The leader of an evening electronics club needs a small four-wheeled robot steered by an ordinary infrared television remote. Members will drive it, watch its circuits at work, measure on them and rewire them, so the electronics must stay in view and the wiring must come apart with a screwdriver. The club builds one for itself, with made-to-order pieces where needed.

It drives indoors on wood, vinyl and short carpet, among chair legs, so it has to turn on the spot. Floors are dry but have taped cables and mat edges. Beginners will miswire it, touch everything and pick it up by whatever stands highest. Between meetings it lives in an existing storage box. The cells must be a kind that any supermarket sells, and one person should be able to repair a drive without stripping the electronics. It should have the look of a little cross-country vehicle. This is a middle-priced project: cost counts, but it needn't be the cheapest robot possible.

| Need | Target or limit |
|---|---|
| Quantity | 1 a year |
| Supply | 6 V nominal |
| Room in the storage box | 200 × 200 × 180 mm high |
| Mass with cells | 750 g at most |
| Straight speed, fresh cells | 0.15 to 0.25 m/s |
| Turning | on the spot, at floor friction up to 0.8 |
| Lowest point above the floor | 5 mm at least |
| Range of the remote | 3 m at least, in a lit room |
| Driving time on one set of cells | 2 h at least |
| Surfaces within reach | 50 °C at most in a 25 °C room |

# The design

**1. Turning on the spot sets the wheel positions**

A steered axle needs pivots and a linkage, and still can't turn the robot on the spot. I drive the left and right sides separately and let the tyres skid.

At 750 g each wheel carries 0.75 × 9.81 / 4 = 1.84 N on average. In a spin, the share of friction that the motors must overcome is the half wheelbase over the half diagonal between wheels. With a 59 mm wheelbase and a 143 mm track that is 29.5 / 77.3 = 0.38. Each side then needs 2 × 0.8 × 1.84 × 0.38 × 0.021 = 0.024 N m. A 110 mm wheelbase would need 0.038 N m.

The price of the short wheelbase is 53 mm of plate overhanging each axle line.

**2. One gearmotor for each side**

Four motors, one on each wheel, would draw up to 4 × 0.4 = 1.6 A stalled. Two are enough. An N20 gearmotor (6 V, 100 rpm) is rated at 0.030 N m, and about 88% of that reaches the wheels: 0.026 N m against the 0.024 needed.

Against a wall, a side's tyres slip at 0.8 × 3.68 × 0.021 = 0.062 N m. The drive can give 0.075 N m on fresh cells, so the wheels slip before the motor stalls.

At 80 rpm a 42 mm tyre covers π × 0.042 × 80 / 60 = 0.18 m/s.

**3. A gear train that arches over the wheelbase**

- The motor's 19-tooth pinion turns a 21-tooth idler on each side, and each idler turns a 19-tooth axle gear. Both wheels run 1:1 with the motor and in the same direction.
- At module 0.8 each centre distance is 16 mm. Four of them make 64 mm, more than the wheelbase, so the pinion and idlers sit 8.6 mm above the axles. This also puts the motor higher above the floor.
- If one mesh takes the full 0.085 N m stall torque, the tooth force is 85 / 7.6 = 11 N. Bending stress is about 11 / (4.5 × 0.8 × 0.32) = 10 MPa, which suits acetal idlers between brass gears.
- The stainless axles run in flanged plastic bushes with 4 mm bores, and the idlers run on 3 mm steel dowels.
- The axles end flush with the hubs, 1.1 mm outside the tyres. Ends that stood 5.5 mm out could catch on furniture.

**4. Housings that open without disturbing the electronics**

Each drive is a PA12 housing and cover. The cover carries the outer bushes, so it comes off with axles and wheels once four screws are out, and no press fit is undone. The pinion slips off the motor's D shaft, which uncovers the motor screws.

Apart from the tyres, the lower screw ears are the robot's lowest points: 21 − 12.3 − 2.5 = 6.2 mm above the floor.

**5. Two plates, with the circuits in view**

The driver board is 140 mm long and the controller board 36 mm. End to end they take 176 of the 200 mm and leave little for the mast and wire loops. I stack them instead:

- The ABS base plate is 165 × 122 × 2.5 mm. The tyres rise 0.5 mm past its underside, so they stand outside it with a 5.5 mm gap.
- The deck is 3 mm clear acrylic on four aluminium posts, 45 mm above the base. The heat sinks end 13.9 mm below it.
- The posts are tapped M4 at both ends, so a screwdriver takes the deck off. On rods, its nuts would need a spanner.
- The deck covers the driver's terminals, so those are wired first. The controller's terminals stay open on top.

**6. Drive electronics meant to survive beginners**

Twelve TO-220 transistors form two bridges. A half-on device in series with a stalled 15 Ω motor takes at most 3 V × 0.2 A = 0.6 W. Bare, at about 60 K/W, it would run 36 K above the room and break the touch limit. Each gets its own folded sink, because the tabs are live and can be at different voltages.

Each motor has a resettable fuse that holds 0.14 A (not drawn, like the boards' other small parts). A spin takes about 0.12 A at 0.020 N m and nearly 0.14 A at the mass limit, which leaves almost no room, and such a fuse holds less when warm. Its size must be worked out again for the warmest spin and for a stall before release. The module's firmware must drop both enable lines when remote frames stop.

**7. Cells low, receiver high**

Four AA cells give 6 V. AAA cells would be lighter but hold less than half the charge. The box is taped under the front half of the base, clear of the motors. Its switch lies about 10 mm behind the front edge, where a finger reaches it.

The receiver stands on a mast with its window upward. Its underside is at 148 mm, 23 mm above the top of the controller module, so the module doesn't shade it.

**Making one robot**

- **Laser cutting:** base plate, deck and shelf are flat outlines with holes. The heat sinks are cut, folded and anodised.
- **Nylon powder printing:** housings, covers and mast need no mould. Seats that set gear centres print small and are reamed in one jig.
- **Turning and hobbing:** axles, hubs and gears. The pinion's D bore is broached.
- **Moulding:** only the tyre has a mould, in two parts. It costs a lot for four tyres, but gives solid lugs in natural rubber.
- **Boards:** FR4, etched, drilled and soldered. The spacers are sawn tube.
- **Bought:** gearmotors, bushes, dowels, deck posts, cell box, receiver, BASIC module, transistors, terminals, headers and fasteners.

**Cables**

Motor and supply leads pass through three 4 mm holes in the base, and ties hold the motor leads. Six wires link the boards round the deck's front end. The receiver's ribbon has a keyed 2 mm plug that fits no other header. No cable crosses a moving joint.

**Assembly**

1. Press gears on axles and stretch tyres on hubs. Press bushes into the cover, pass the axles through and press on the wheels.
2. Fit inserts, bushes, dowels and the motor with its leads to the housing. Add pinion, idlers and grease, then close the cover.
3. Screw both drives under the base. One peg of each sits in a hole and the other in a slot, which absorbs the difference between printed and cut spacing.
4. Tape on the cell box, then mount, test and wire the driver board.
5. Screw the four posts to the base from below. Build controller and mast on the deck, lower it and put in its four top screws.
6. Wire the controller's terminals, plug in module and receiver, fit the cells, and trim the two sides with the wheels raised.

**Check against the brief**

- **Quantity:** met; one robot needs one mould and no other moulding tool.
- **Supply:** met, 6 V from four AA cells, which any supermarket sells.
- **Storage box:** met. The robot is 170 mm long over the wire loop, 155 mm wide over the hubs and 160 mm high.
- **Mass:** 630 g estimated; to be weighed.
- **Speed:** 0.18 m/s estimated on fresh cells; to be tested. It falls as the cells run down.
- **Turning:** 0.024 N m needed against 0.026 rated at the mass limit. This margin and the fuse's are thin, so turning is to be tested at full mass.
- **Lowest point:** 6.2 mm on round tyres. The hollow tyres may squash by 1.2 mm before the limit is reached; to be tested at full mass.
- **Cables and mat edges:** not shown. The brief gives no height. Once the leader has named one, the torque to climb it has to be worked out against the drive's 0.075 N m, then tested.
- **Range:** to be tested.
- **Driving time:** about 2 Ah / 0.3 A = 6.7 h; to be tested.
- **Touch temperature:** not met yet. A tripped fuse runs near 100 °C, so the fuses need a guard against fingers, which isn't in the model. The sinks are to be tested with a device half on; each must reach 25 / 0.6 = 42 K/W or less.
- **Lifting by the top:** about 7.4 × 32 / 4 / 6.3 = 9 MPa in the mast's bottom bar, low for PA12. The receiver stands highest and is only glued to its shelf, so that bond is to be tested.
- **Rewiring:** met with screwdrivers alone. The controller's screw terminals are open, and the driver's are reached once the deck's four top screws are out.
- **Miswiring:** a MOSFET blocks reversed cells and fuses limit shorts. Crossed wires between the boards aren't shown to be harmless: each swap has to be worked through on the circuit, with series resistors added where a module pin could be overloaded.
- **Drive repair:** met for gears, wheels and motors. Four screws, reached from below with a short screwdriver no thicker than 4.5 mm, free the cover, and both boards stay on. A new motor also needs its leads soldered. A new housing needs the deck off first, because its screws lie beneath it.
- **Cost:** not costed. The tyre mould and the hobbed gears are the likely heavy items.

**Weak spots:** the cells put the centre of mass an estimated 19.5 mm behind the front axles and 51 mm up. At the mass limit each front wheel then carries 7.36 × 39.5 / 59 / 2 = 2.5 N. A dead stop from 0.22 m/s has energy for a 2.5 mm rise, and tipping needs 3.6 mm. A sudden reversal pushes harder, so the firmware must pause between directions, and this has to be tested.

design.py (build123d, millimetres) builds the pieces and their assembly, and ends with product, the parts list, where each made piece names the folder of its shop programs. Its other words: bodies: what moves as one, the first standing still; joins: how the copies of a body hold; joints: a tree, each at 0 in the pose drawn; holds_by: the pair that keeps a setting, or hand, or load; couples: gears, screws, belts and cables; rolls: how it runs on the floor; cables: drawn only; order: each copy with the way it comes from, and how far; show: about six seconds of the product at work; comes_out: pulls right out; along: threaded on before the wire is fixed; in_place: wound, tied or threaded where it sits; yearly: how many are made in a year; spec: the ratings, loads, sizes and flows of such a product; drives: what moves each axis. Part 1 of 2:

FILE: design.py
"""Four-wheeled infrared robot: two geared drives under a base plate, a driver board, a clear deck, a controller and a receiver mast."""
import math

from build123d import *


UP = (Align.CENTER, Align.CENTER, Align.MIN)
DOWN = (Align.CENTER, Align.CENTER, Align.MAX)
FLIP = Rot(180, 0, 0)

# Fasteners
EDGE = 0.3  # lead-in on shaft ends and bores
M3_HOLE, M4_HOLE = 3.4, 4.5
M3_NUT_AF, M3_NUT_H = 5.5, 2.4  # ISO 4032
M3_WASHER_T, M4_WASHER_T = 0.8, 1  # ISO 7093
M3_LOCK_T, M4_LOCK_T = 0.8, 0.9  # DIN 127 B
FIBRE_T = 0.5

# Plates and posts
PLATE_L, PLATE_W, PLATE_R = 165, 122, 0.5
BASE_T, DECK_T = 2.5, 3
POST_X, POST_Y, POST_L, POST_AF, POST_THREAD_L = 74, 52.5, 45, 7, 10  # tapped M4 at both ends
BASE_TOP = 44
DECK_TOP = BASE_TOP + POST_L + DECK_T
BASE_Z, DECK_Z = BASE_TOP - BASE_T, DECK_TOP - DECK_T
SPARE_HOLE_X, SPARE_HOLE_D = -71, 5.5
MOTOR_HOLE_Y, SUPPLY_HOLE_X, SUPPLY_HOLE_Y, WIRE_HOLE_D = 13, 44, -36, 4  # for the leads
TIE_BUNDLE_D, TIE_W, TIE_T, TIE_HEAD_L, TIE_HEAD_W, TIE_HEAD_H = 2.8, 2.5, 1, 5, 4.7, 3.6

# Wheels; w runs outward from the tyre's inner face
WHEELBASE, TRACK = 59, 143
TYRE_D, TYRE_W, CARCASS_D, TYRE_BORE = 42, 10, 36, 15.1
SIDEWALL_D, SHOULDER_W, TREAD_W = 30, 8.6, 6
TYRE_WALL = 2.5  # hollow from the inner side
LUGS, LUG_W, SIPE_W, SIPE_DEPTH = 24, 2.4, 0.8, 0.7
HUB_D, HUB_FLANGE_W, HUB_FACE_W = 17, 9, 10.3
HUB_BARREL_D, HUB_BORE = 15.5, 2.5
SPOKES, WINDOW_DEPTH, WINDOW_CORNER_R = 5, 3, 0.75  # round corners
WINDOW_R0, WINDOW_R1, WINDOW_ANGLE = 3.9, 5.7, 19  # centres of a window's corners
STUD_R, STUD_D, STUD_DEPTH = 3.1, 1, 0.6
HUB_NOSE_D, HUB_NOSE_H = 4.2, 0.8
AXLE_Z = TYRE_D / 2
AXLE_OUT = HUB_FACE_W + HUB_NOSE_H - TYRE_W  # past the tyre, flush with the hub

# Gear train, 1:1: the motor's pinion turns an idler on each side, and each idler an axle gear
MODULE, PRESSURE_ANGLE, BACKLASH = 0.8, 20, 0.08
GEAR_TEETH, IDLER_TEETH, GEAR_W = 19, 21, 4.5
CENTRES = MODULE * (GEAR_TEETH + IDLER_TEETH) / 2
TRAIN_ANGLE = math.degrees(math.acos(WHEELBASE / 2 / CENTRES - 1))  # from an idler down to its axle
TRAIN_Z = CENTRES * math.sin(math.radians(TRAIN_ANGLE))
SLIP, JOURNAL_PLAY, AXLE_PRESS, DOWEL_PRESS = 0.05, 0.03, 0.02, 0.05  # on the diameter
DOWEL_D, DOWEL_L = 3, 12  # ISO 2338; it carries an idler and locates the cover
BUSH_BORE, BUSH_D, BUSH_L, BUSH_FLANGE_D, BUSH_FLANGE_T = 4, 5.5, 4, 9.5, 0.75  # flanged plastic bush, for an H7 seat and an h9 shaft

# Motor: N20 gearmotor, its front plate on z = 0
MOTOR_W, MOTOR_H, MOTOR_GEARS_L, MOTOR_CAN_L, MOTOR_PLATE_T = 12, 10, 9, 15, 1.5
MOTOR_BOSS_D, MOTOR_BOSS_H, MOTOR_SHAFT_D, MOTOR_SHAFT_FLAT, MOTOR_SHAFT_L = 4, 0.8, 3, 2.5, 10
MOTOR_SCREW_D, MOTOR_SCREW_L, MOTOR_SCREW_X, MOTOR_HEAD_D, MOTOR_HEAD_H = 1.6, 3, 4.5, 3, 1.6  # ISO 4762
MOTOR_TAB_X, MOTOR_TAB_L = 4, 3

# Drive housing; its origin lies midway between the axles, with y outward
DRIVE_Y = 54.5
DRIVE_L, DRIVE_BOTTOM, DRIVE_TOP = 79, -2, BASE_Z - AXLE_Z
DRIVE_BEVEL_X, DRIVE_BEVEL_Z = 24, 7.5  # below the bevels, the ends run on round the axle gears
OUTER_Y, SEAM_Y, INNER_Y = 7, 2, -5
PANEL_T, PANEL_INSET = 1, 1.3
WALL, PLAY, TIP_ROOM = 1.5, 0.2, 0.4
FLOOR_Y, MOTOR_Y, MOTOR_SEAT_Y, DOWEL_Y = -3.8, -7, -5.3, -7.5
PAD_D, PAD_H, BOSS_D = 8, BUSH_FLANGE_T, 9
BAY_X, BAY_Y, BAY_T = 24, -21, 6.5  # the top plate, with the motor's sleeve under it
PEG_X, PEG_Y, PEG_D, PEG_H = 20, 36, M3_HOLE - PLAY, 2
PEG_SLOT_L = M3_HOLE + 1  # one peg of a drive sits in a hole, the other in a slot that points at it
DRIVE_SCREW_X, DRIVE_SCREW_Y = 13, 47
INSERT_D, INSERT_L = 4, 4  # M3, heat-set
EAR_Z, EAR_D, LUG_X, LUG_Z, LUG_Y = -12.3, 5, 7.4, 0.3, -1  # for the cover's screws
COVER_SCREW_L, COVER_SCREW_GRIP, COVER_PILOT_D, COVER_SCREW_HOLE = 9.5, LUG_Y - INNER_Y, 1.7, 2.4
GEAR_Y0 = FLOOR_Y + PAD_H + PLAY
GEAR_Y1 = GEAR_Y0 + GEAR_W
CEILING_Y = GEAR_Y1 + PLAY + PAD_H
DOWEL_HOLE_DEPTH = DOWEL_Y + DOWEL_L + 0.5 - CEILING_Y + PAD_H  # in the cover
TYRE_Y = TRACK / 2 - TYRE_W / 2 - DRIVE_Y  # the tyre's inner face

# Axle, along the drive's y; gear and hub are pressed over straight knurls up to a shoulder
AXLE_GEAR_BORE = BUSH_BORE
JOURNAL_D, GEAR_SEAT_D, HUB_SEAT_D = BUSH_BORE - JOURNAL_PLAY, AXLE_GEAR_BORE + AXLE_PRESS, HUB_BORE + AXLE_PRESS
COLLAR_D, COLLAR_Y = 6, GEAR_Y1 + 1
AXLE_Y0, AXLE_Y1 = -7, TYRE_Y + TYRE_W + AXLE_OUT
HUB_KNURL, GEAR_KNURL = (TYRE_Y + 8, TYRE_Y + 3), (GEAR_Y0 + 0.5, GEAR_Y1 - 1.5)
OUTER_BUSH_Y = COLLAR_Y + PLAY + BUSH_FLANGE_T

# Cell box for four IEC R6 cells, lid downward under the base
BOX_L, BOX_W, BOX_H, BOX_WALL = 68, 64, 18.5, 1.6
BOX_LID_L, BOX_LID_T, BOX_SWITCH_X, BOX_SWITCH_TRAVEL = 56, 1.8, 28, 3
CELL_D, CELL_L, CELL_PITCH, CELL_X, CELL_ROOM = 14.3, 50.3, 14.8, -5.9, 53
CELL_Z = BOX_WALL + CELL_D / 2
CONTACT_T = 0.3
BOX_LEAD_Y, BOX_LEAD_Z = 26, 4
TAPE_L, TAPE_W, TAPE_T, TAPE_Y = 60, 19, 1, 18
BOX_X, BOX_Z = 44, BASE_Z - TAPE_T  # its switch lies a fingertip inside the base's front edge

# Boards
BOARD_T, GRID, PERF_D = 1.6, 2.54, 0.9
BOARD_HOLE = 3.2
STANDOFF_H = 8
DRIVER_L, DRIVER_W, DRIVER_SCREW_X, DRIVER_SCREW_Y = 140, 90, 63, 38
DRIVER_Z = BASE_TOP + STANDOFF_H + FIBRE_T
DRIVER_TOP = DRIVER_Z + BOARD_T
CONTROLLER_L, CONTROLLER_W, CONTROLLER_X, CONTROLLER_SCREW_X, CONTROLLER_SCREW_Y = 36, 90, 62.5, 14, 41
SPACER_D, SPACER_BORE, SPACER_H = 5, 3.2, 8
CONTROLLER_Z = DECK_TOP + SPACER_H
CONTROLLER_TOP = CONTROLLER_Z + BOARD_T
# Fields of spare holes as (x, y, columns, rows); they are left out where parts and tracks lie
DRIVER_PERF = [(-65.5, 0, 2, 25), (0, -42.5, 44, 1), (0, 42.5, 44, 1), (22, -36.2, 7, 4), (66.5, -12, 2, 15), (52, 36.2, 4, 4)]
CONTROLLER_PERF = [(-8.5, 21.5, 7, 11), (-14.8, -20, 2, 11), (0, 41, 7, 2), (-6, -37, 2, 4)]

# Heat sink and its TO-220 transistor; the sink's back lies on y = 0 and its wings point to +y
SINK_W, SINK_DEPTH, SINK_H, SINK_T, SINK_BEND_R = 17, 9, 21, 1, 1
SINK_SLOTS, SINK_SLOT_W, SINK_SLOT_PITCH, SINK_SLOT_X = 3, 1.6, 5.6, 6
SINK_HOLE_Z = 16.5
SINK_X, SINK_PITCH, SINK_ROWS = -32.5, 8 * GRID, (33, 15)
TAB_W, TAB_H, TAB_T, TAB_HOLE, CASE_H, CASE_T, CASE_Z, LEAD_Y = 10, 15.6, 1.3, 3.6, 9, 4.5, 3.7, 3.7  # JEDEC TO-220
PIN_L = 3.2  # below a board's top

# Other parts that stand on the boards
POLE, TERMINAL_H, TERMINAL_FRONT, TERMINAL_BACK, TERMINAL_WIRE_Z = 5, 12.5, 4, 3.6, 3.6
TRIMMER_D, TRIMMER_Z, TRIMMER_T, TRIMMER_PINS = 15, 10.5, 4, [(-5, 0), (0, 5), (5, 0)]
MODULE_PINS, SOCKET_H, BAR_H, PIN_W, PIN_H = 14, 8.5, 2.5, 0.64, 6
# The receiver's header and plug are of the 2 mm series, with one way blank as a key, so that neither lead fits the other's header
FINE_PITCH, FINE_BAR_H, FINE_PIN_W, FINE_PIN_H, FINE_GRIP, FINE_HOLE = 2, 2, 0.5, 4, 0.48, 0.8
PLUG_WAYS, PLUG_KEY, PLUG_H, PLUG_CAVITY, PLUG_CAVITY_DEPTH = 4, 2, 10, 1.4, 3
CONTACT_W, CONTACT_H, PIN_GRIP = 1.4, 7.5, 0.62  # a socket's contact, and the gap that a pin spreads
MODULE_H, MODULE_T, CHIP_L, CHIP_H, CHIP_T, CHIP_Z = 14.5, 1.2, 22, 6, 3.2, 9
BUTTON_W, BUTTON_BODY_H, BUTTON_H, BUTTON_D = 6, 3.5, 5, 3.5
BUTTON_PINS = [(x, y) for y in (2.25, -2.25) for x in (-3.25, 3.25)]

# Mast, shelf and receiver
MAST_W, MAST_H, MAST_DEPTH, MAST_T, MAST_R = 33, 53, 10, 2.4, 4
MAST_RIB_W, MAST_RIB_H, MAST_FOOT_D, MAST_FOOT_H = 3.6, 1.6, 9, 3
SHELF_L, SHELF_W, SHELF_SCREW_Y, SHELF_HOLE, SHELF_PILOT_D = 18, 39, 16, 2.2, 1.3
SHELF_Z = DECK_TOP + MAST_H
CAN_W, CAN_H, CAN_T, CAN_X, CAN_WINDOW, CAN_PIN_Z = 14, 12, 0.3, 1.5, 3.6, 7
CAN_SEAM, CAN_LUG_L, CAN_LUG_W, CAN_LUGS_Z = 0.7, 2.5, 1.2, (2.8, 9.2)
CAN_Z = SHELF_Z + DECK_T


def corners(x, y):
    return [(-x, -y), (x, -y), (x, y), (-x, y)]


def both_ends(x, y):
    return [(x, y), (-x, y)]


def row(count, pitch):
    return [(k - (count - 1) / 2) * pitch for k in range(count)]


def pins(place, points):
    """Where a part's pins meet its board."""
    return [tuple((place * Pos(x, y)).position)[:2] for x, y in points]


def in_line(count, pitch):
    return [(x, 0) for x in row(count, pitch)]


def perforation(fields):
    return [(x + u, y + v) for x, y, columns, rows in fields for u in row(columns, GRID) for v in row(rows, GRID)]


# Hole patterns
POSTS = corners(POST_X, POST_Y)
DRIVE_SCREWS = corners(DRIVE_SCREW_X, DRIVE_SCREW_Y)
DRIVER_SCREWS = corners(DRIVER_SCREW_X, DRIVER_SCREW_Y)
CONTROLLER_SCREWS = corners(CONTROLLER_SCREW_X, CONTROLLER_SCREW_Y)
DECK_SCREWS = [(CONTROLLER_X + x, y) for x, y in CONTROLLER_SCREWS] + [(0, 0)]
MOTOR_HOLES = [(0, MOTOR_HOLE_Y), (0, -MOTOR_HOLE_Y)]
PEG_HOLES, PEG_SLOTS = corners(PEG_X, PEG_Y)[::2], corners(PEG_X, PEG_Y)[1::2]
BASE_HOLES = {M3_HOLE: DRIVE_SCREWS + PEG_HOLES + DRIVER_SCREWS, M4_HOLE: POSTS, WIRE_HOLE_D: [*MOTOR_HOLES, (SUPPLY_HOLE_X, SUPPLY_HOLE_Y)]}
BASE_SLOTS = [(PEG_SLOT_L, M3_HOLE, PEG_SLOTS)]  # length along x, width, places
DECK_HOLES = {M3_HOLE: DECK_SCREWS, M4_HOLE: POSTS, SPARE_HOLE_D: [(SPARE_HOLE_X, 0)]}
SHELF_HOLES = {SHELF_HOLE: [(0, -SHELF_SCREW_Y), (0, SHELF_SCREW_Y)]}

# Places in a drive, as (x, z)
AXLE_PLACES, IDLER_PLACES, MOTOR_PLACE = both_ends(WHEELBASE / 2, 0), both_ends(CENTRES, TRAIN_Z), (0, TRAIN_Z)
MOTOR_SCREWS, EAR_SCREWS, LUG_SCREWS = both_ends(MOTOR_SCREW_X, TRAIN_Z), both_ends(WHEELBASE / 2, EAR_Z), both_ends(LUG_X, LUG_Z)

# Places on the driver board, from its middle: the right bridge first, each with its outer row first
SINKS = [Pos(SINK_X + x, side * y) * Rot(0, 0, 180 * (side > 0)) for side in (-1, 1) for y in SINK_ROWS for x in row(3, SINK_PITCH)]
PNP_SINKS = [3, 5, 9, 11]
NPN_SINKS = [k for k in range(len(SINKS)) if k not in PNP_SINKS]
TRANSISTOR_PINS = [(x, LEAD_Y) for x in row(3, GRID)]
MOTOR_TERMINALS = [Pos(6, -35.5), Pos(6, 35.5) * Rot(0, 0, 180)]
SUPPLY_TERMINAL = Pos(38, -36)
INPUT_TERMINALS = [Pos(53.5, -22 + y) * Rot(0, 0, 90) for y in row(2, 3 * POLE)]
TRIMMERS = [Pos(23, -25), Pos(23, 7)]

# Places on the controller board, from its middle
ALONG_Y = Rot(0, 0, 90)
OUTPUT_TERMINALS = [Pos(6.5, 15 + y) * ALONG_Y for y in row(3, 3 * POLE)]
SOCKETS = [Pos(x, -13) * ALONG_Y for x in (-7.4, 0.2)]
PROGRAM_HEADER, RECEIVER_HEADER = Pos(-13, -2.5) * ALONG_Y, Pos(10.5, -13) * ALONG_Y
RECEIVER_WAYS = in_line(PLUG_WAYS, FINE_PITCH)
RECEIVER_PINS = [place for way, place in enumerate(RECEIVER_WAYS, 1) if way != PLUG_KEY]  # 5 V, ground, signal
PORT_HEADER = Pos(11.5, -24.5) * ALONG_Y
PORT_PINS = [(x, y) for x in row(5, GRID) for y in row(2, GRID)]
RESET_BUTTON = Pos(2.5, -36.5)


# ---------------------------------------------------------------- plates and mast

def plate(length, width, thickness, holes, slots=()):
    with BuildPart() as part:
        with BuildSketch():
            RectangleRounded(length, width, PLATE_R)
            for d, places in holes.items():
                with Locations(*places):
                    Circle(d / 2, mode=Mode.SUBTRACT)
            for slot_l, slot_w, places in slots:
                with Locations(*places):
                    SlotOverall(slot_l, slot_w, mode=Mode.SUBTRACT)
        extrude(amount=thickness)
    return part.part


def make_base_plate():
    return plate(PLATE_L, PLATE_W, BASE_T, BASE_HOLES, BASE_SLOTS)


def make_deck():
    return plate(PLATE_L, PLATE_W, DECK_T, DECK_HOLES)


def make_shelf():
    return plate(SHELF_L, SHELF_W, DECK_T, SHELF_HOLES)


def mast_outline(grow):
    """The U's outside, grown or shrunk all round but for its top."""
    with BuildSketch() as outline:
        with Locations((0, MAST_H)):
            Rectangle(MAST_W + 2 * grow, MAST_H - MAST_FOOT_H + grow, align=(Align.CENTER, Align.MAX))
        fillet(outline.vertices().group_by(Axis.Y)[0], MAST_R + grow)
    return outline.sketch


def make_mast():
    with BuildPart() as mast:
        for grow, depth in ((0, MAST_DEPTH), (MAST_RIB_H, MAST_RIB_W)):  # the strap, then the rib round it
            with BuildSketch(Plane.YZ):
                add(mast_outline(grow))
                add(mast_outline(-MAST_T), mode=Mode.SUBTRACT)
            extrude(amount=depth / 2, both=True)
        rounded = [e for e in mast.edges() if e.center().Z < MAST_H - 0.1 and abs(abs(e.center().X) - MAST_DEPTH / 2) < 0.01]
        fillet(rounded, 0.6)
        Cylinder(MAST_FOOT_D / 2, MAST_FOOT_H + 1, align=UP)
        Cylinder(M3_HOLE / 2, MAST_FOOT_H + MAST_T, align=UP, mode=Mode.SUBTRACT)
        with Locations(*[(x, y, MAST_H) for x, y in SHELF_HOLES[SHELF_HOLE]]):
            Hole(SHELF_PILOT_D / 2, 6.5)
    return mast.part


def make_spacer():
    return ring(SPACER_D, SPACER_BORE, SPACER_H)


# ---------------------------------------------------------------- drive housing and cover

def side_plane(y):
    """Seen from the motor's side; it extrudes inboard."""
    return Plane((0, y, 0), x_dir=(1, 0, 0), z_dir=(0, -1, 0))


def drive_outline(inset=0):
    end, top, well = DRIVE_L / 2 - inset, DRIVE_TOP - inset, (DRIVE_L - WHEELBASE) / 2 - inset
    well_start = (WHEELBASE / 2 - math.sqrt(well ** 2 - DRIVE_BOTTOM ** 2), DRIVE_BOTTOM)
    with BuildSketch() as outline:
        with BuildLine():
            Polyline((end, 0), (end, top - DRIVE_BEVEL_Z), (end - DRIVE_BEVEL_X, top), (0, top), (0, DRIVE_BOTTOM), well_start)
            ThreePointArc(well_start, (WHEELBASE / 2, -well), (end, 0))
        make_face()
        mirror(about=Plane.YZ)
    return outline.sketch


def gear_rooms():
    with BuildSketch() as rooms:
        for teeth, places in ((GEAR_TEETH, [*AXLE_PLACES, MOTOR_PLACE]), (IDLER_TEETH, IDLER_PLACES)):
            with Locations(*places):
                Circle(tip_diameter(teeth) / 2 + TIP_ROOM)
    return rooms.sketch


def discs(diameter, places):
    with BuildSketch() as sketch:
        with Locations(*places):
            Circle(diameter / 2)
    return sketch.sketch


def ears():
    with BuildSketch() as pair:
        with Locations(*EAR_SCREWS):
            Circle(EAR_D / 2)
            Rectangle(EAR_D, -EAR_Z / 2, align=(Align.CENTER, Align.MIN))
    return pair.sketch


def lugs(play):
    """They fill the corners under the pinion's two meshes."""
    with BuildSketch() as pair:
        with Locations(*both_ends(LUG_X, DRIVE_BOTTOM)):
            Rectangle(EAR_D + 2 * play, TRAIN_Z - DRIVE_BOTTOM, align=(Align.CENTER, Align.MIN))
    return pair.sketch


def lead_in_hole(diameter, depth=None):
    CounterSinkHole(diameter / 2, diameter / 2 + EDGE, depth, counter_sink_angle=90)


def make_drive_housing():
    pocket_w, pocket_h = MOTOR_W + 2 * PLAY, MOTOR_H + 2 * PLAY
    with BuildPart() as housing:
        extrude(side_plane(SEAM_Y) * drive_outline(), SEAM_Y - INNER_Y)

        # Ears, bosses, top plate and the motor's sleeve
        extrude(side_plane(SEAM_Y) * ears(), COVER_SCREW_GRIP)
        extrude(side_plane(INNER_Y) * discs(BOSS_D, AXLE_PLACES), INNER_Y - AXLE_Y0)
        extrude(side_plane(INNER_Y) * discs(PAD_D, IDLER_PLACES), INNER_Y - DOWEL_Y + 2 * WALL)
        with BuildSketch(side_plane(INNER_Y)):
            with Locations((0, DRIVE_TOP)):
                Rectangle(2 * BAY_X, BAY_T, align=(Align.CENTER, Align.MAX))
            with Locations(MOTOR_PLACE):
                Rectangle(pocket_w + 2 * WALL, pocket_h + 2 * WALL)
            add(discs(EAR_D - PLAY, LUG_SCREWS), mode=Mode.SUBTRACT)  # way for screw head and driver
        extrude(amount=INNER_Y - BAY_Y)
        with BuildSketch(Plane.XY.offset(DRIVE_TOP)):  # pegs that square the drive to the base
            with Locations(*both_ends(PEG_X, PEG_Y - DRIVE_Y)):
                Circle(PEG_D / 2)
        extrude(amount=PEG_H)
        chamfer(housing.edges().group_by(Axis.Z)[-1], 2 * EDGE)
        with Locations(*[(x, y, DRIVE_TOP) for x, y in both_ends(DRIVE_SCREW_X, DRIVE_SCREW_Y - DRIVE_Y)]):
            lead_in_hole(INSERT_D, INSERT_L)
            Hole(M3_HOLE / 2, BAY_T)

        # The gears' room opens toward the seam, and the motor's pocket inboard
        extrude(side_plane(SEAM_Y) * gear_rooms(), SEAM_Y - FLOOR_Y, mode=Mode.SUBTRACT)
        extrude(side_plane(SEAM_Y) * lugs(PLAY), SEAM_Y - LUG_Y, mode=Mode.SUBTRACT)
        extrude(side_plane(FLOOR_Y + PAD_H) * discs(PAD_D, [*IDLER_PLACES, MOTOR_PLACE]), PAD_H)
        with BuildSketch(side_plane(MOTOR_Y)):
            with Locations(MOTOR_PLACE):
                Rectangle(pocket_w, pocket_h)
        extrude(amount=MOTOR_Y - BAY_Y, mode=Mode.SUBTRACT)
        chamfer(housing.faces().sort_by(Axis.Y)[0].inner_wires()[0].edges(), 2 * EDGE)
        extrude(side_plane(SEAM_Y) * discs(MOTOR_HEAD_D + EDGE, MOTOR_SCREWS), SEAM_Y - MOTOR_SEAT_Y, mode=Mode.SUBTRACT)
        extrude(side_plane(SEAM_Y) * discs(MOTOR_SCREW_D + PLAY, MOTOR_SCREWS), SEAM_Y - MOTOR_Y, mode=Mode.SUBTRACT)
        extrude(side_plane(SEAM_Y) * discs(COVER_SCREW_HOLE, EAR_SCREWS + LUG_SCREWS), SEAM_Y - INNER_Y, mode=Mode.SUBTRACT)

        # Seats for bushes, dowels and the motor's boss, reamed in one jig
        with Locations(*[Location((x, FLOOR_Y, z), (-90, 0, 0)) for x, z in AXLE_PLACES]):
            lead_in_hole(BUSH_D)
        with Locations(*[Location((x, FLOOR_Y + PAD_H, z), (-90, 0, 0)) for x, z in IDLER_PLACES]):
            lead_in_hole(DOWEL_D - DOWEL_PRESS, FLOOR_Y + PAD_H - DOWEL_Y)
        with Locations(Location((0, MOTOR_Y, TRAIN_Z), (90, 0, 0))):
            lead_in_hole(MOTOR_BOSS_D + SLIP)
    return housing.part


def make_drive_cover():
    ear_y = SEAM_Y - COVER_SCREW_GRIP + COVER_SCREW_L + 0.5
    with BuildPart() as cover:
        extrude(side_plane(OUTER_Y - PANEL_T) * drive_outline(), OUTER_Y - PANEL_T - SEAM_Y)
        extrude(side_plane(OUTER_Y) * drive_outline(PANEL_INSET), PANEL_T)  # raised panel
        chamfer(cover.faces().sort_by(Axis.Y)[-1].edges(), EDGE)
        chamfer(cover.faces().sort_by(Axis.Y)[0].edges(), PLAY)  # the seam

        # Ears, lugs and the inside
        with BuildSketch(side_plane(ear_y)):
            add(ears())
            add(discs(tip_diameter(GEAR_TEETH), AXLE_PLACES), mode=Mode.SUBTRACT)
        extrude(amount=ear_y - SEAM_Y)
        extrude(side_plane(SEAM_Y + PLAY) * lugs(0), SEAM_Y + PLAY - LUG_Y)
        extrude(side_plane(CEILING_Y) * gear_rooms(), CEILING_Y - LUG_Y, mode=Mode.SUBTRACT)
        extrude(side_plane(CEILING_Y) * discs(PAD_D, [*IDLER_PLACES, MOTOR_PLACE]), PAD_H)
        extrude(side_plane(OUTER_BUSH_Y) * discs(BUSH_FLANGE_D + 2 * PLAY, AXLE_PLACES), OUTER_BUSH_Y - SEAM_Y, mode=Mode.SUBTRACT)
        with Locations(side_plane(OUTER_BUSH_Y)):
            with Locations(*AXLE_PLACES):
                lead_in_hole(BUSH_D)
        with Locations(side_plane(CEILING_Y - PAD_H)):
            with Locations(*IDLER_PLACES):
                lead_in_hole(DOWEL_D + SLIP, DOWEL_HOLE_DEPTH)
            with Locations(MOTOR_PLACE):  # room for the shaft's end
                Hole(MOTOR_BOSS_D / 2, DOWEL_HOLE_DEPTH)
        with Locations(side_plane(SEAM_Y)):
            with Locations(*EAR_SCREWS):
                Hole(COVER_PILOT_D / 2)
        with Locations(side_plane(LUG_Y)):
            with Locations(*LUG_SCREWS):
                Hole(COVER_PILOT_D / 2, OUTER_Y - LUG_Y - WALL)
    return cover.part


# ---------------------------------------------------------------- gears and shafts

def tip_diameter(teeth):
    return MODULE * (teeth + 2)


def gear(teeth, bore):
    """An involute spur gear on z = 0, with a tooth on +x."""
    alpha = math.radians(PRESSURE_ANGLE)
    pitch_r, tip_r = MODULE * teeth / 2, tip_diameter(teeth) / 2
    base_r, root_r = pitch_r * math.cos(alpha), tip_r - 2.25 * MODULE
    thickness = MODULE * math.pi / 2 - BACKLASH

    def flank(r, side):
        roll = math.acos(min(base_r / r, 1))
        angle = side * (thickness / 2 / pitch_r + math.tan(alpha) - alpha - math.tan(roll) + roll)
        return r * math.cos(angle), r * math.sin(angle)

    radii = [base_r + (tip_r - base_r) * share for share in (0, 0.1, 0.3, 0.6, 1)]
    with BuildSketch() as tooth:
        with BuildLine():
            for side in (-1, 1):
                Spline(*[flank(r, side) for r in radii])
            ThreePointArc(flank(tip_r, -1), (tip_r, 0), flank(tip_r, 1))
            Polyline(flank(base_r, -1), flank(root_r - 0.1, -1), flank(root_r - 0.1, 1), flank(base_r, 1))
        make_face()
    with BuildPart() as part:
        with BuildSketch():
            Circle(root_r)
            with PolarLocations(0, teeth):
                add(tooth.sketch)
        extrude(amount=GEAR_W)
        extrude(bore, GEAR_W, mode=Mode.SUBTRACT)
        with Locations((0, 0, GEAR_W)):
            lead_in = bore.bounding_box().max.X + EDGE
            Cone(0, lead_in, lead_in, align=DOWN, mode=Mode.SUBTRACT)
    return part.part


def pinion_bore():
    """It slips over the N20's 3 mm D shaft, so that it comes off for the motor's screws."""
    with BuildSketch() as bore:
        Circle((MOTOR_SHAFT_D + SLIP) / 2)
        with Locations((0, MOTOR_SHAFT_FLAT - (MOTOR_SHAFT_D - SLIP) / 2)):
            Rectangle(2 * MOTOR_SHAFT_D, MOTOR_SHAFT_D, align=(Align.CENTER, Align.MIN), mode=Mode.SUBTRACT)
    return bore.sketch


def make_pinion():
    return gear(GEAR_TEETH, pinion_bore())


def make_spur_gear():
    return gear(IDLER_TEETH, discs(DOWEL_D + SLIP, [(0, 0)]))


def make_axle_gear():
    return gear(GEAR_TEETH, discs(AXLE_GEAR_BORE, [(0, 0)]))


def make_axle():
    steps = [(JOURNAL_D, AXLE_Y0, GEAR_Y0), (GEAR_SEAT_D, GEAR_Y0, GEAR_Y1), (COLLAR_D, GEAR_Y1, COLLAR_Y), (JOURNAL_D, COLLAR_Y, TYRE_Y), (HUB_SEAT_D, TYRE_Y, AXLE_Y1)]
    with BuildPart() as axle:
        for d, start, end in steps:
            with Locations((0, 0, start)):
                Cylinder(d / 2, end - start, align=UP)
        rims = axle.edges().filter_by(GeomType.CIRCLE).group_by(Axis.Z)
        chamfer(rims[0] + rims[-1], EDGE)
    return axle.part


# ---------------------------------------------------------------- wheels

def make_hub():
    barrel, flange, nose = HUB_BARREL_D / 2, HUB_D / 2, HUB_NOSE_D / 2
    with BuildSketch() as window:
        with BuildLine():
            rim = CenterArc((0, 0), WINDOW_R1, -WINDOW_ANGLE, 2 * WINDOW_ANGLE)
            Polyline(rim @ 1, (WINDOW_R0, 0), rim @ 0)
        make_face()
        offset(amount=WINDOW_CORNER_R)
    with BuildPart() as hub:
        with BuildSketch(Plane.XZ):
            Polygon((0, 0), (barrel - 2 * EDGE, 0), (barrel, 2 * EDGE), (barrel, HUB_FLANGE_W),
                    (flange, HUB_FLANGE_W), (flange, HUB_FACE_W - EDGE), (flange - EDGE, HUB_FACE_W), (nose, HUB_FACE_W),
                    (nose, HUB_FACE_W + HUB_NOSE_H), (0, HUB_FACE_W + HUB_NOSE_H), align=None)
        revolve(axis=Axis.Z)
        with BuildSketch(Plane.XY.offset(HUB_FACE_W)):
            with PolarLocations(0, SPOKES):
                add(window.sketch)
        extrude(amount=-WINDOW_DEPTH, mode=Mode.SUBTRACT)
        with Locations((0, 0, HUB_FACE_W)):
            with PolarLocations(STUD_R, SPOKES, 180 / SPOKES):
                Hole(STUD_D / 2, STUD_DEPTH)
        with Locations(FLIP):
            lead_in_hole(HUB_BORE)
    return hub.part


def lug_outline(sink):
    """A lug from the side, across the tread and round the outer shoulder; sink lowers it to the floor of its sipe."""
    top, root = TYRE_D / 2 - sink, SIDEWALL_D / 2 + 1.2
    with BuildSketch() as outline:
        with BuildLine():
            ThreePointArc((top, TREAD_W - sink / 2), (top - 0.8, TREAD_W + 1.7 - sink), (top - 2.4, SHOULDER_W + 0.3 - sink))
            Polyline((top - 2.4, SHOULDER_W + 0.3 - sink), (root, SHOULDER_W + 0.3 - sink), (root, 0), (top, 0), (top, TREAD_W - sink / 2))
        make_face()
    return outline.sketch


def tyre_hollow():
    inner, outer, depth = TYRE_BORE / 2 + TYRE_WALL, CARCASS_D / 2 - TYRE_WALL, TYRE_W - TYRE_WALL - 1
    with BuildPart() as hollow:
        with BuildSketch(Plane.XZ) as section:
            Polygon((inner, 0), (outer, 0), (outer - 0.3, depth), (inner + 0.3, depth), align=None)
            fillet(section.vertices().group_by(Axis.Y)[-1], 1.5)
        revolve(axis=Axis.Z)
    return hollow.part


def make_tyre():
    bore, seat, wall, carcass = TYRE_BORE / 2, HUB_D / 2, SIDEWALL_D / 2, CARCASS_D / 2
    with BuildPart() as lug:
        extrude(Plane.XZ * lug_outline(0), LUG_W / 2, both=True)
        extrude(Plane.XZ * lug_outline(0), SIPE_W / 2, both=True, mode=Mode.SUBTRACT)
        extrude(Plane.XZ * lug_outline(SIPE_DEPTH), SIPE_W / 2, both=True)
    with BuildPart() as tyre:
        with BuildSketch(Plane.XZ):
            with BuildLine():
                Polyline((seat, TYRE_W - 0.3), (seat, HUB_FLANGE_W), (bore, HUB_FLANGE_W), (bore, 0), (carcass, 0), (carcass, TREAD_W + 1),
                         (wall + 1.5, SHOULDER_W - 0.2), (wall + 0.6, SHOULDER_W - 0.2), (wall + 0.4, SHOULDER_W + 0.5), (wall - 0.4, SHOULDER_W + 0.5))
                ThreePointArc((wall - 0.4, SHOULDER_W + 0.5), ((seat + wall) / 2, TYRE_W), (seat, TYRE_W - 0.3))
            make_face()
        revolve(axis=Axis.Z)
        with PolarLocations(0, LUGS):
            add(lug.part)
        add(tyre_hollow(), mode=Mode.SUBTRACT)
    return tyre.part


# ---------------------------------------------------------------- boards and heat sinks

def board(length, width, holes):
    with BuildPart() as part:
        with BuildSketch():
            Rectangle(length, width)
            for d, places in holes.items():
                with Locations(*places):
                    Circle(d / 2, mode=Mode.SUBTRACT)
        extrude(amount=BOARD_T)
    return part.part


def all_pins(places, points):
    return [pin for place in places for pin in pins(place, points)]


def make_driver_board():
    return board(DRIVER_L, DRIVER_W, {
        BOARD_HOLE: DRIVER_SCREWS,
        PERF_D: perforation(DRIVER_PERF),
        1.1: all_pins(SINKS, TRANSISTOR_PINS),
        1.3: all_pins([*MOTOR_TERMINALS, SUPPLY_TERMINAL], in_line(2, POLE)) + all_pins(INPUT_TERMINALS, in_line(3, POLE)) + all_pins(TRIMMERS, TRIMMER_PINS)})


def make_controller_board():
    return board(CONTROLLER_L, CONTROLLER_W, {
        BOARD_HOLE: CONTROLLER_SCREWS,
        PERF_D: perforation(CONTROLLER_PERF),
        FINE_HOLE: pins(RECEIVER_HEADER, RECEIVER_WAYS),
        1: all_pins(SOCKETS, in_line(MODULE_PINS, GRID)) + pins(PROGRAM_HEADER, in_line(3, GRID)) + pins(PORT_HEADER, PORT_PINS),
        1.1: pins(RESET_BUTTON, BUTTON_PINS),
        1.3: all_pins(OUTPUT_TERMINALS, in_line(3, POLE))})


def make_heat_sink():
    with BuildPart() as sink:
        with BuildSketch() as section:
            Rectangle(SINK_W, SINK_DEPTH, align=(Align.CENTER, Align.MIN))
            with Locations((0, SINK_T)):
                Rectangle(SINK_W - 2 * SINK_T, SINK_DEPTH, align=(Align.CENTER, Align.MIN), mode=Mode.SUBTRACT)
            outside, inside = section.vertices().group_by(Axis.Y)[:2]
            fillet(outside, SINK_BEND_R + SINK_T)
            fillet(inside, SINK_BEND_R)
        extrude(amount=SINK_H)
        with Locations(*[(side * (SINK_SLOT_X + SINK_W / 2), 0, SINK_H / 2 + z) for side in (-1, 1) for z in row(SINK_SLOTS, SINK_SLOT_PITCH)]):
            Box(SINK_W, 3 * SINK_DEPTH, SINK_SLOT_W, mode=Mode.SUBTRACT)
        with Locations(side_plane(0)):
            with Locations((0, SINK_HOLE_Z)):
                Hole(M3_HOLE / 2)
    return sink.part


# ---------------------------------------------------------------- bought: fasteners

def ring(outside, bore, height):
    with BuildPart() as part:
        Cylinder(outside / 2, height, align=UP)
        Hole(bore / 2)
    return part.part


def lock_washer(outside, bore, height):
    with BuildPart() as washer:
        add(ring(outside, bore, height))
        with Locations(Location((outside / 2, 0, height / 2), (30, 0, 0))):
            Box(outside, 0.3, 4 * height, mode=Mode.SUBTRACT)
    return washer.part


def hexagon(thread, across_flats, height):
    """A nut or a standoff."""
    r, corner = across_flats / 2, 0.12 * across_flats
    with BuildPart() as part:
        with BuildSketch():
            RegularPolygon(r, 6, major_radius=False)
        extrude(amount=height)
        with BuildSketch(Plane.XZ):
            Polygon((thread / 2, 0), (r - 0.05, 0), (r + corner, 0.6 * corner), (r + corner, height - 0.6 * corner), (r - 0.05, height), (thread / 2, height), align=None)
        revolve(axis=Axis.Z, mode=Mode.INTERSECT)
    return part.part


def pan_screw(d, length, head_d, head_h, point=0):
    tip = [(0.12 * d, -length), (d / 2, point - length)] if point else [(0.38 * d, -length), (d / 2, 0.12 * d - length)]
    with BuildPart() as screw:
        with BuildSketch(Plane.XZ):
            with BuildLine():
                Polyline((0.28 * head_d, head_h), (0, head_h), (0, -length), *tip, (d / 2, 0), (head_d / 2, 0), (head_d / 2, 0.42 * head_h))
                TangentArc((head_d / 2, 0.42 * head_h), (0.28 * head_d, head_h), tangent=(0, 1))
            make_face()
        revolve(axis=Axis.Z)
        with Locations((0, 0, head_h)):
            with PolarLocations(0, 2, angular_range=180):
                Box(0.5 * head_d, 0.12 * head_d, 1.2 * head_h, mode=Mode.SUBTRACT)
    return screw.part


def make_post():
    with BuildPart() as post:
        add(hexagon(4, POST_AF, POST_L))
        with Locations((0, 0, POST_THREAD_L)):  # solid between its threads
            Cylinder(POST_AF / 2 - 1, POST_L - 2 * POST_THREAD_L, align=UP)
    return post.part


def make_motor_screw():
    with BuildPart() as screw:
        Cylinder(MOTOR_SCREW_D / 2, MOTOR_SCREW_L, align=DOWN)
        Cylinder(MOTOR_HEAD_D / 2, MOTOR_HEAD_H, align=UP)
        rims = screw.edges().filter_by(GeomType.CIRCLE).group_by(Axis.Z)
        chamfer(rims[0] + rims[-1], 0.15)
        with BuildSketch(Plane.XY.offset(MOTOR_HEAD_H)):
            RegularPolygon(0.75, 6, major_radius=False)
        extrude(amount=-0.9, mode=Mode.SUBTRACT)
    return screw.part


def make_dowel():
    with BuildPart() as dowel:
        Cylinder(DOWEL_D / 2, DOWEL_L, align=UP)
        chamfer(dowel.edges().filter_by(GeomType.CIRCLE), EDGE)
    return dowel.part


def make_insert():
    with BuildPart() as insert:
        Cylinder(INSERT_D / 2, INSERT_L, align=DOWN)
        Hole(1.5)
    return insert.part


def make_bush():
    """The flange stands on z = 0 and faces the gear."""
    with BuildPart() as bush:
        Cylinder(BUSH_D / 2, BUSH_L - BUSH_FLANGE_T, align=DOWN)
        chamfer(bush.edges().group_by(Axis.Z)[0], EDGE)
        Cylinder(BUSH_FLANGE_D / 2, BUSH_FLANGE_T, align=UP)
        with Locations((0, 0, BUSH_FLANGE_T)):
            lead_in_hole(BUSH_BORE)
    return bush.part


# ---------------------------------------------------------------- bought: motor and cells

def make_motor_can():
    back = -MOTOR_GEARS_L - MOTOR_CAN_L
    with BuildPart() as can:
        Box(MOTOR_W, MOTOR_H, MOTOR_PLATE_T, align=DOWN)
        Cylinder(MOTOR_BOSS_D / 2, MOTOR_BOSS_H, align=UP)
        Hole((MOTOR_SHAFT_D + SLIP) / 2)
        with Locations(*both_ends(MOTOR_SCREW_X, 0)):
            Hole(MOTOR_SCREW_D / 2)
        with Locations((0, 0, -MOTOR_GEARS_L)):  # the gearbox's back plate, two posts and a middle gear
            Box(MOTOR_W, MOTOR_H, 1, align=UP)
            with Locations(*[(side * (MOTOR_W / 2 - 1.1), side * (1.1 - MOTOR_H / 2)) for side in (-1, 1)]):
                Cylinder(1, MOTOR_GEARS_L, align=UP)
            with Locations((-1.8, -1.8)):
                Cylinder(2.9, 4, align=UP)
        with BuildSketch(Plane.XY.offset(back)):
            Circle(MOTOR_W / 2)
            Rectangle(2 * MOTOR_W, MOTOR_H, mode=Mode.INTERSECT)
        extrude(amount=MOTOR_CAN_L)
        with Locations((0, 0, back)):  # rear bearing and tabs
            Cylinder(2.5, 1, align=DOWN)
            with Locations(*both_ends(MOTOR_TAB_X, 0)):
                Box(0.4, 1.8, MOTOR_TAB_L, align=DOWN)
    return can.part


def make_motor_shaft():
    with BuildPart() as shaft:
        with Locations((0, 0, -MOTOR_GEARS_L / 2)):
            Cylinder(MOTOR_SHAFT_D / 2, MOTOR_SHAFT_L + MOTOR_GEARS_L / 2, align=UP)
            Cylinder(3.6, MOTOR_GEARS_L / 2 - MOTOR_PLATE_T - PLAY, align=UP)  # the gearbox's last gear
        chamfer(shaft.edges().group_by(Axis.Z)[-1], PLAY)
        with Locations((0, MOTOR_SHAFT_FLAT - MOTOR_SHAFT_D / 2, MOTOR_BOSS_H + PLAY)):
            Box(MOTOR_SHAFT_D, MOTOR_SHAFT_D, MOTOR_SHAFT_L, align=(Align.CENTER, Align.MIN, Align.MIN), mode=Mode.SUBTRACT)
    return shaft.part


def lid_dovetail(play):
    half = BOX_W / 2 - play
    with BuildPart() as tail:
        with BuildSketch(Plane((-BOX_L / 2, 0, BOX_H), x_dir=(0, 1, 0), z_dir=(1, 0, 0))):
            Polygon((half - 1, -BOX_LID_T), (half - 2, 0), (2 - half, 0), (1 - half, -BOX_LID_T), align=None)
        extrude(amount=BOX_LID_L - play)
    return tail.part


def contact_strips():
    """They put the cells in series, and sit in recesses of the end walls."""
    with BuildPart() as strips:
        for end, y, cells in ((-1, -CELL_PITCH, 2), (-1, CELL_PITCH, 2), (1, 0, 2), (1, -1.5 * CELL_PITCH, 1), (1, 1.5 * CELL_PITCH, 1)):
            with Locations((CELL_X + end * (CELL_ROOM - CONTACT_T) / 2, y, BOX_WALL)):
                Box(CONTACT_T, cells * CELL_PITCH - 5, BOX_H - BOX_LID_T - BOX_WALL - PLAY, align=UP)
    return strips.part


def make_cell_box():
    with BuildPart() as case:
        Box(BOX_L, BOX_W, BOX_H, align=UP)
        fillet(case.edges().filter_by(Axis.Z), 1.5)
        with Locations((CELL_X, 0, BOX_WALL)):
            Box(CELL_ROOM - 2 * CONTACT_T, 4 * CELL_PITCH, BOX_H, align=UP, mode=Mode.SUBTRACT)
        add(contact_strips(), mode=Mode.SUBTRACT)
        add(lid_dovetail(0), mode=Mode.SUBTRACT)
        with Locations((BOX_SWITCH_X, 0, BOX_H)):
            Box(3.6, 4.8 + BOX_SWITCH_TRAVEL, 3.4, mode=Mode.SUBTRACT)
            with Locations((0, 0, -2.2)):  # track for the knob's foot
                Box(5.6, 4.8 + BOX_SWITCH_TRAVEL, 1.2, mode=Mode.SUBTRACT)
        with Locations((BOX_L / 2, BOX_LEAD_Y, BOX_LEAD_Z)):  # the leads' way out
            Cylinder(1.6, 4, rotation=(0, 90, 0), mode=Mode.SUBTRACT)
    return case.part


def make_cell_box_lid():
    with BuildPart() as lid:
        add(lid_dovetail(0.1))
        with Locations(*[(x - BOX_L / 2 + 10, 0, BOX_H) for x in row(5, 2)]):
            Box(0.8, 0.4 * BOX_W, 1, mode=Mode.SUBTRACT)
    return lid.part


def make_cell_box_switch():
    with BuildPart() as knob:
        with Locations((BOX_SWITCH_X, -BOX_SWITCH_TRAVEL / 2, BOX_H)):
            Box(3.4, 4.8, 3.4)
            with Locations((0, 0, -2.2)):
                Box(5.4, 4.8, 1)
    return knob.part


CELLS = [(y, 1 if k % 2 else -1) for k, y in enumerate(row(4, CELL_PITCH))]  # each cell's place, and the way that its plus points
SPRING_ROOM = CELL_ROOM - 2 * CONTACT_T - CELL_L


def make_cell_box_contacts():
    with BuildPart() as contacts:
        add(contact_strips())
        for y, way in CELLS:  # conical springs, drawn 0.2 into the cells
            with Locations(Location((CELL_X - way * (CELL_ROOM / 2 - CONTACT_T), y, CELL_Z), (0, 90 * way, 0))):
                Cone(4, 2.5, SPRING_ROOM + 0.2, align=UP)
                Cone(3.4, 1.9, SPRING_ROOM + 0.2, align=UP, mode=Mode.SUBTRACT)
    return contacts.part


def make_foam_tape():
    with BuildPart() as tape:
        Box(TAPE_L, TAPE_W, TAPE_T, align=UP)
    return tape.part


def make_cable_tie():
    """Drawn round a pair of leads that run along y."""
    r = TIE_BUNDLE_D / 2
    with BuildPart() as tie:
        with Locations((-r - TIE_T / 2, 0, -r - TIE_HEAD_H / 2)):
            Box(TIE_HEAD_L, TIE_HEAD_W, TIE_HEAD_H)
            fillet(tie.edges().filter_by(Axis.Z), TIE_HEAD_L / 5)
            fillet(tie.faces().sort_by(Axis.Z)[0].edges(), TIE_T / 3)
            Box(2 * TIE_T, TIE_W + 0.6, TIE_HEAD_H, mode=Mode.SUBTRACT)  # slot for the tail
            Box(TIE_T, TIE_W, TIE_HEAD_H)  # the tail, cut flush
        with BuildSketch(Plane.XZ):
            for size, mode in ((r + TIE_T, Mode.ADD), (r, Mode.SUBTRACT)):
                Circle(size, mode=mode)
                Rectangle(size, size, align=(Align.MAX, Align.MAX), mode=mode)
        extrude(amount=TIE_W / 2, both=True)
    return tie.part


def make_cell():
    with BuildPart() as cell:
        Cylinder(CELL_D / 2, CELL_L - 1.2, align=UP)
        chamfer(cell.edges().filter_by(GeomType.CIRCLE), 0.4)
        Cylinder(2.55, CELL_L, align=UP)
    return cell.part


# ---------------------------------------------------------------- bought: parts on the boards

def make_transistor_case():
    with BuildPart() as case:
        with Locations((0, SINK_T + TAB_T, CASE_Z)):
            Box(TAB_W, CASE_T - TAB_T, CASE_H, align=(Align.CENTER, Align.MIN, Align.MIN))
    return case.part


def make_transistor_tab():
    with BuildPart() as tab:
        with BuildSketch(side_plane(SINK_T + TAB_T)) as outline:
            with Locations((0, CASE_Z)):
                Rectangle(TAB_W, TAB_H, align=(Align.CENTER, Align.MIN))
            chamfer(outline.vertices().group_by(Axis.Y)[-1], 1)
            with Locations((0, SINK_HOLE_Z)):
                Circle(TAB_HOLE / 2, mode=Mode.SUBTRACT)
        extrude(amount=TAB_T)
        with Locations(*[(x, y, CASE_Z) for x, y in TRANSISTOR_PINS]):  # base, collector, emitter
            Box(0.85, 0.5, CASE_Z + PIN_L, align=DOWN)
            Box(1.3, 0.5, CASE_Z, align=DOWN)
    return tab.part


def terminal_housing(poles):
    """Wires enter from -y."""
    with BuildPart() as housing:
        with BuildSketch(Plane.YZ):
            Polygon((-TERMINAL_FRONT, 0), (TERMINAL_BACK, 0), (TERMINAL_BACK, 7.5), (TERMINAL_BACK - 1.2, TERMINAL_H), (1.5 - TERMINAL_FRONT, TERMINAL_H), (-TERMINAL_FRONT, 7.5), align=None)
        extrude(amount=poles * POLE / 2 - 0.05, both=True)
        with GridLocations(POLE, 1, poles, 1):
            with Locations((0, -TERMINAL_FRONT, 1.2)):
                Box(3.8, TERMINAL_FRONT + 2.4, 5.2, align=(Align.CENTER, Align.MIN, Align.MIN), mode=Mode.SUBTRACT)
            with Locations((0, 0, 6)):
                Cylinder(1.9, TERMINAL_H, align=UP, mode=Mode.SUBTRACT)
            Cylinder(0.55, 4, mode=Mode.SUBTRACT)
    return housing.part


def terminal_clamps(poles):
    with BuildPart() as clamps:
        with GridLocations(POLE, 1, poles, 1):
            with Locations((0, 0, 1.2)):
                Box(3.8, 4.8, 5.2, align=UP)
                Cylinder(0.5, 1.2 + PIN_L, align=DOWN)
            with Locations((0, 0, TERMINAL_WIRE_Z)):
                Box(2.4, 6, 3.2, mode=Mode.SUBTRACT)
            with Locations((0, 0, 6.4)):
                Cylinder(1.8, 3.6, align=UP)
            with Locations((0, 0, 10)):
                Box(4, 0.6, 1.6, mode=Mode.SUBTRACT)
    return clamps.part


def make_trimmer_body():
    with BuildPart() as body:
        with BuildSketch(side_plane(TRIMMER_T - 0.5)):
            with Locations((0, TRIMMER_Z)):
                Circle(TRIMMER_D / 2)
            with Locations((0, 3)):
                Rectangle(11.5, 5, align=(Align.CENTER, Align.MIN))
            with Locations((0, TRIMMER_Z)):
                Circle(2.25, mode=Mode.SUBTRACT)
        extrude(amount=TRIMMER_T)
        with Locations(*[(x, y, 4.5) for x, y in TRIMMER_PINS]):
            Box(1.1, 0.4, 4.5 + PIN_L, align=DOWN)
            Box(1.6, 0.4, 4.5, align=DOWN)
        with Locations((0, TRIMMER_T, 4.3)):  # the wiper's leg
            Box(1.6, 2.4, 0.4)
    return body.part


def make_trimmer_wheel():
    with BuildPart() as wheel:
        with BuildSketch(side_plane(-0.7)):
            Circle(TRIMMER_D / 2)
            with PolarLocations(TRIMMER_D / 2, 24):
                Circle(0.45, mode=Mode.SUBTRACT)
        extrude(amount=2.4)
        with BuildSketch(side_plane(-0.7)):
            Circle(2.2)
        extrude(amount=-TRIMMER_T - 0.8)
        with Locations((0, -3.1, 0)):
            Box(5, 1.6, 0.9, mode=Mode.SUBTRACT)
    return wheel.part


def make_socket_body():
    with BuildPart() as body:
        Box(MODULE_PINS * GRID, 2.5, SOCKET_H, align=UP)
        with GridLocations(GRID, 1, MODULE_PINS, 1):
            Box(0.9, 0.9, SOCKET_H, align=UP, mode=Mode.SUBTRACT)
            Box(CONTACT_W - 0.02, CONTACT_W - 0.02, CONTACT_H, align=UP, mode=Mode.SUBTRACT)
    return body.part


def make_socket_contacts():
    with BuildPart() as contacts:
        with GridLocations(GRID, 1, MODULE_PINS, 1):
            Box(CONTACT_W, CONTACT_W, CONTACT_H, align=UP)
            Box(PIN_W, PIN_W, PIN_L, align=DOWN)
            with Locations((0, 0, CONTACT_H)):
                Box(PIN_GRIP, PIN_GRIP, 5.5, align=DOWN, mode=Mode.SUBTRACT)
    return contacts.part


def header_bar(points, pitch=GRID, hole=PIN_W, height=BAR_H):
    with BuildPart() as bar:
        with BuildSketch():
            with Locations(*points):
                RectangleRounded(pitch + 0.02, pitch + 0.02, 0.5)
                Rectangle(hole, hole, mode=Mode.SUBTRACT)
        extrude(amount=height)
    return bar.part


def header_pins(points, pin_w=PIN_W, height=BAR_H + PIN_H):
    with BuildPart() as part:
        with Locations(*[(x, y, -PIN_L) for x, y in points]):
            Box(pin_w, pin_w, PIN_L + height, align=UP)
    return part.part

def make_plug():
    """The key's way is blocked, and meets a pin if the plug is turned round."""
    with BuildPart() as plug:
        Box(PLUG_WAYS * FINE_PITCH, FINE_PITCH, PLUG_H, align=UP)
        with Locations(*RECEIVER_PINS):
            Box(FINE_GRIP, FINE_GRIP, FINE_PIN_H + 0.5, align=UP, mode=Mode.SUBTRACT)
            with Locations((0, 0, PLUG_H)):
                Box(PLUG_CAVITY, PLUG_CAVITY, PLUG_CAVITY_DEPTH, align=DOWN, mode=Mode.SUBTRACT)
    return plug.part


# The module stands on its socket, its chip toward +y
def make_module_board():
    with BuildPart() as part:
        with Locations((0, -PIN_W / 2, BAR_H)):
            Box(MODULE_PINS * GRID - 1, MODULE_T, MODULE_H - BAR_H, align=(Align.CENTER, Align.MAX, Align.MIN))
    return part.part


def make_module_chip():
    with BuildPart() as chip:
        with Locations((0, -PIN_W / 2, CHIP_Z)):
            Box(CHIP_L, CHIP_T + 0.6, CHIP_H, align=(Align.CENTER, Align.MIN, Align.CENTER))
        chamfer(chip.edges().group_by(Axis.Y)[-1], 0.4)
    return chip.part


def make_module_bar():
    with BuildPart() as bar:
        add(header_bar(in_line(MODULE_PINS, GRID)))
        with Locations((CHIP_L / 2 + 2.8, -PIN_W / 2, CHIP_Z - 1)):  # reset supervisor
            Box(4, 3, 4.5, align=(Align.CENTER, Align.MIN, Align.CENTER))
        with Locations((CHIP_L / 2 + 4.5, -PIN_W / 2 - MODULE_T, CHIP_Z + 2)):  # regulator, on the back
            Box(3.4, 2.5, 3.2, align=(Align.CENTER, Align.MAX, Align.CENTER))
    return bar.part


def make_module_pins():
    with BuildPart() as part:
        with Locations(*[(x, 0, -6) for x in row(MODULE_PINS, GRID)]):
            Box(PIN_W, PIN_W, 6 + BAR_H + 1.8, align=UP)
        with Locations(*[(x, -PIN_W / 2, CHIP_Z + side * (CHIP_H / 2 + 0.25)) for x in row(9, GRID) for side in (-1, 1)]):  # the chip's legs
            Box(1.3, 2.6, 0.5, align=(Align.CENTER, Align.MIN, Align.CENTER))
    return part.part


def make_button_body():
    with BuildPart() as body:
        Box(BUTTON_W, BUTTON_W, BUTTON_BODY_H, align=UP)
        with Locations((0, 0, BUTTON_BODY_H)):
            Hole(BUTTON_D / 2 + 0.1, 1.05)
            with GridLocations(4.6, 4.6, 2, 2):
                Cylinder(0.4, 0.2, align=UP)
        with Locations(*[(x, y, 1.3) for x, y in BUTTON_PINS]):
            Box(0.6, 0.7, 1.3 + PIN_L, align=DOWN)
    return body.part


def make_button_cap():
    with BuildPart() as cap:
        with Locations((0, 0, BUTTON_H)):
            Cylinder(BUTTON_D / 2, BUTTON_H - BUTTON_BODY_H + 0.8, align=DOWN)
        chamfer(cap.edges().group_by(Axis.Z)[-1], 0.15)
    return cap.part


def make_receiver_can():
    with BuildPart() as can:
        Box(CAN_W, CAN_W, CAN_H, align=UP)
        fillet(can.edges().group_by(Axis.Z)[-1] + can.edges().filter_by(Axis.Z), 0.6)
        with Locations((0, 0, CAN_T)):
            Box(CAN_W - 2 * CAN_T, CAN_W - 2 * CAN_T, CAN_H - 2 * CAN_T, align=UP, mode=Mode.SUBTRACT)
        with Locations((0, 0, CAN_H)):
            Box(CAN_WINDOW, CAN_WINDOW, 1, mode=Mode.SUBTRACT)
        with Locations((-CAN_W / 2, 0, CAN_PIN_Z)):  # opening for the pins, with the shield's lip folded out below it
            Box(1, 10.5, 5, mode=Mode.SUBTRACT)
            with Locations((0.1, 0, -3)):
                Box(2.6, CAN_W - 2, CAN_T, align=(Align.MAX, Align.CENTER, Align.CENTER))
        with Locations(*[(x, side * CAN_W / 2, z) for side in (-1, 1) for x, z in ((-4.5, 2), (4.5, 2), (1, 4.2))]):  # crimps
            Cylinder(0.7, 0.3, rotation=(90, 0, 0), mode=Mode.SUBTRACT)
        for side in (-1, 1):  # seams round the two side plates
            with BuildSketch(side_plane(side * CAN_W / 2)):
                RectangleRounded(CAN_W - 2 * CAN_SEAM, 2 * (CAN_H - CAN_SEAM), CAN_SEAM)
                RectangleRounded(CAN_W - 2 * (CAN_SEAM + CAN_T), 2 * (CAN_H - CAN_SEAM - CAN_T), CAN_SEAM - CAN_T, mode=Mode.SUBTRACT)
            extrude(amount=CAN_T / 2, both=True, mode=Mode.SUBTRACT)
        with Locations(*[(CAN_T - CAN_W / 2, CAN_SEAM - CAN_W / 2, z) for z in CAN_LUGS_Z]):  # solder lugs
            Box(CAN_LUG_L, CAN_T, CAN_LUG_W, align=(Align.MAX, Align.CENTER, Align.CENTER))
    return can.part


def make_receiver_board():
    with BuildPart() as part:
        with Locations((0, 0, CAN_PIN_Z - 1.5)):
            Box(CAN_W - 2 * CAN_T, CAN_W - 2 * CAN_T, 1)
            Box(5, 5, 4.5, align=UP)
        with Locations((1.4 - CAN_W / 2, 0, CAN_PIN_Z)):
            Box(2, 9, 3)
            with GridLocations(1, GRID, 1, 3):
                Box(3.4, PIN_W, PIN_W, align=(Align.MAX, Align.CENTER, Align.CENTER))
    return part.part


# ---------------------------------------------------------------- places

def in_drives(places, y):
    """Places in both drives, with z outward."""
    return [drive * Location((x, y, z), (-90, 0, 0)) for drive in DRIVES for x, z in places]


# Drives: left (+y), then right. Axles and idlers: left front (+x), left rear, right rear, right front
DRIVES = [Rot(0, 0, angle) * Pos(0, DRIVE_Y, AXLE_Z) for angle in (0, 180)]
AXLES, IDLERS, MOTORS = in_drives(AXLE_PLACES, 0), in_drives(IDLER_PLACES, GEAR_Y0), in_drives([MOTOR_PLACE], MOTOR_Y)
AXLE_GEAR_PHASE = TRAIN_ANGLE * (1 + IDLER_TEETH / GEAR_TEETH)  # puts its teeth in the idler's gaps
INWARD = Rot(0, 180, 0)  # pinion and idlers go on with their lead-ins first
BOX = Pos(BOX_X, 0, BOX_Z) * FLIP
ON_DRIVER = Pos(0, 0, DRIVER_TOP)
ON_CONTROLLER = Pos(CONTROLLER_X, 0, CONTROLLER_TOP)
ON_SOCKET = ON_CONTROLLER * SOCKETS[0] * Pos(0, 0, SOCKET_H)
RECEIVER = Pos(CAN_X, 0, CAN_Z)


def at(points, z, turn=Rot(0, 0, 0)):
    return [Pos(x, y, z) * turn for x, y in points]


if __name__ == "__main__":
    housing, cover, pinion, spur_gear, dowel = make_drive_housing(), make_drive_cover(), make_pinion(), make_spur_gear(), make_dowel()
    axle, axle_gear, bush, insert, hub, tyre = make_axle(), make_axle_gear(), make_bush(), make_insert(), make_hub(), make_tyre()
    motor_can, motor_shaft, cell, heat_sink, spacer = make_motor_can(), make_motor_shaft(), make_cell(), make_heat_sink(), make_spacer()
    case, tab, trimmer_body, trimmer_wheel = make_transistor_case(), make_transistor_tab(), make_trimmer_body(), make_trimmer_wheel()
    socket_body, socket_contacts = make_socket_body(), make_socket_contacts()
    housing_2, clamps_2, housing_3, clamps_3 = terminal_housing(2), terminal_clamps(2), terminal_housing(3), terminal_clamps(3)
    foam_tape, cable_tie = make_foam_tape(), make_cable_tie()
    post, motor_screw, standoff = make_post(), make_motor_screw(), hexagon(3, M3_NUT_AF, STANDOFF_H)
    m3_nut = hexagon(3, M3_NUT_AF, M3_NUT_H)
    m3_washer, m4_washer, fibre_washer = ring(9, 3.2, M3_WASHER_T), ring(12, 4.3, M4_WASHER_T), ring(8, 3.2, FIBRE_T)
    m3_lock, m4_lock = lock_washer(6.2, 3.1, M3_LOCK_T), lock_washer(7.6, 4.1, M4_LOCK_T)
    m3x6, m3x8, m3x22 = (pan_screw(3, length, 5.6, 2.4) for length in (6, 8, 22))
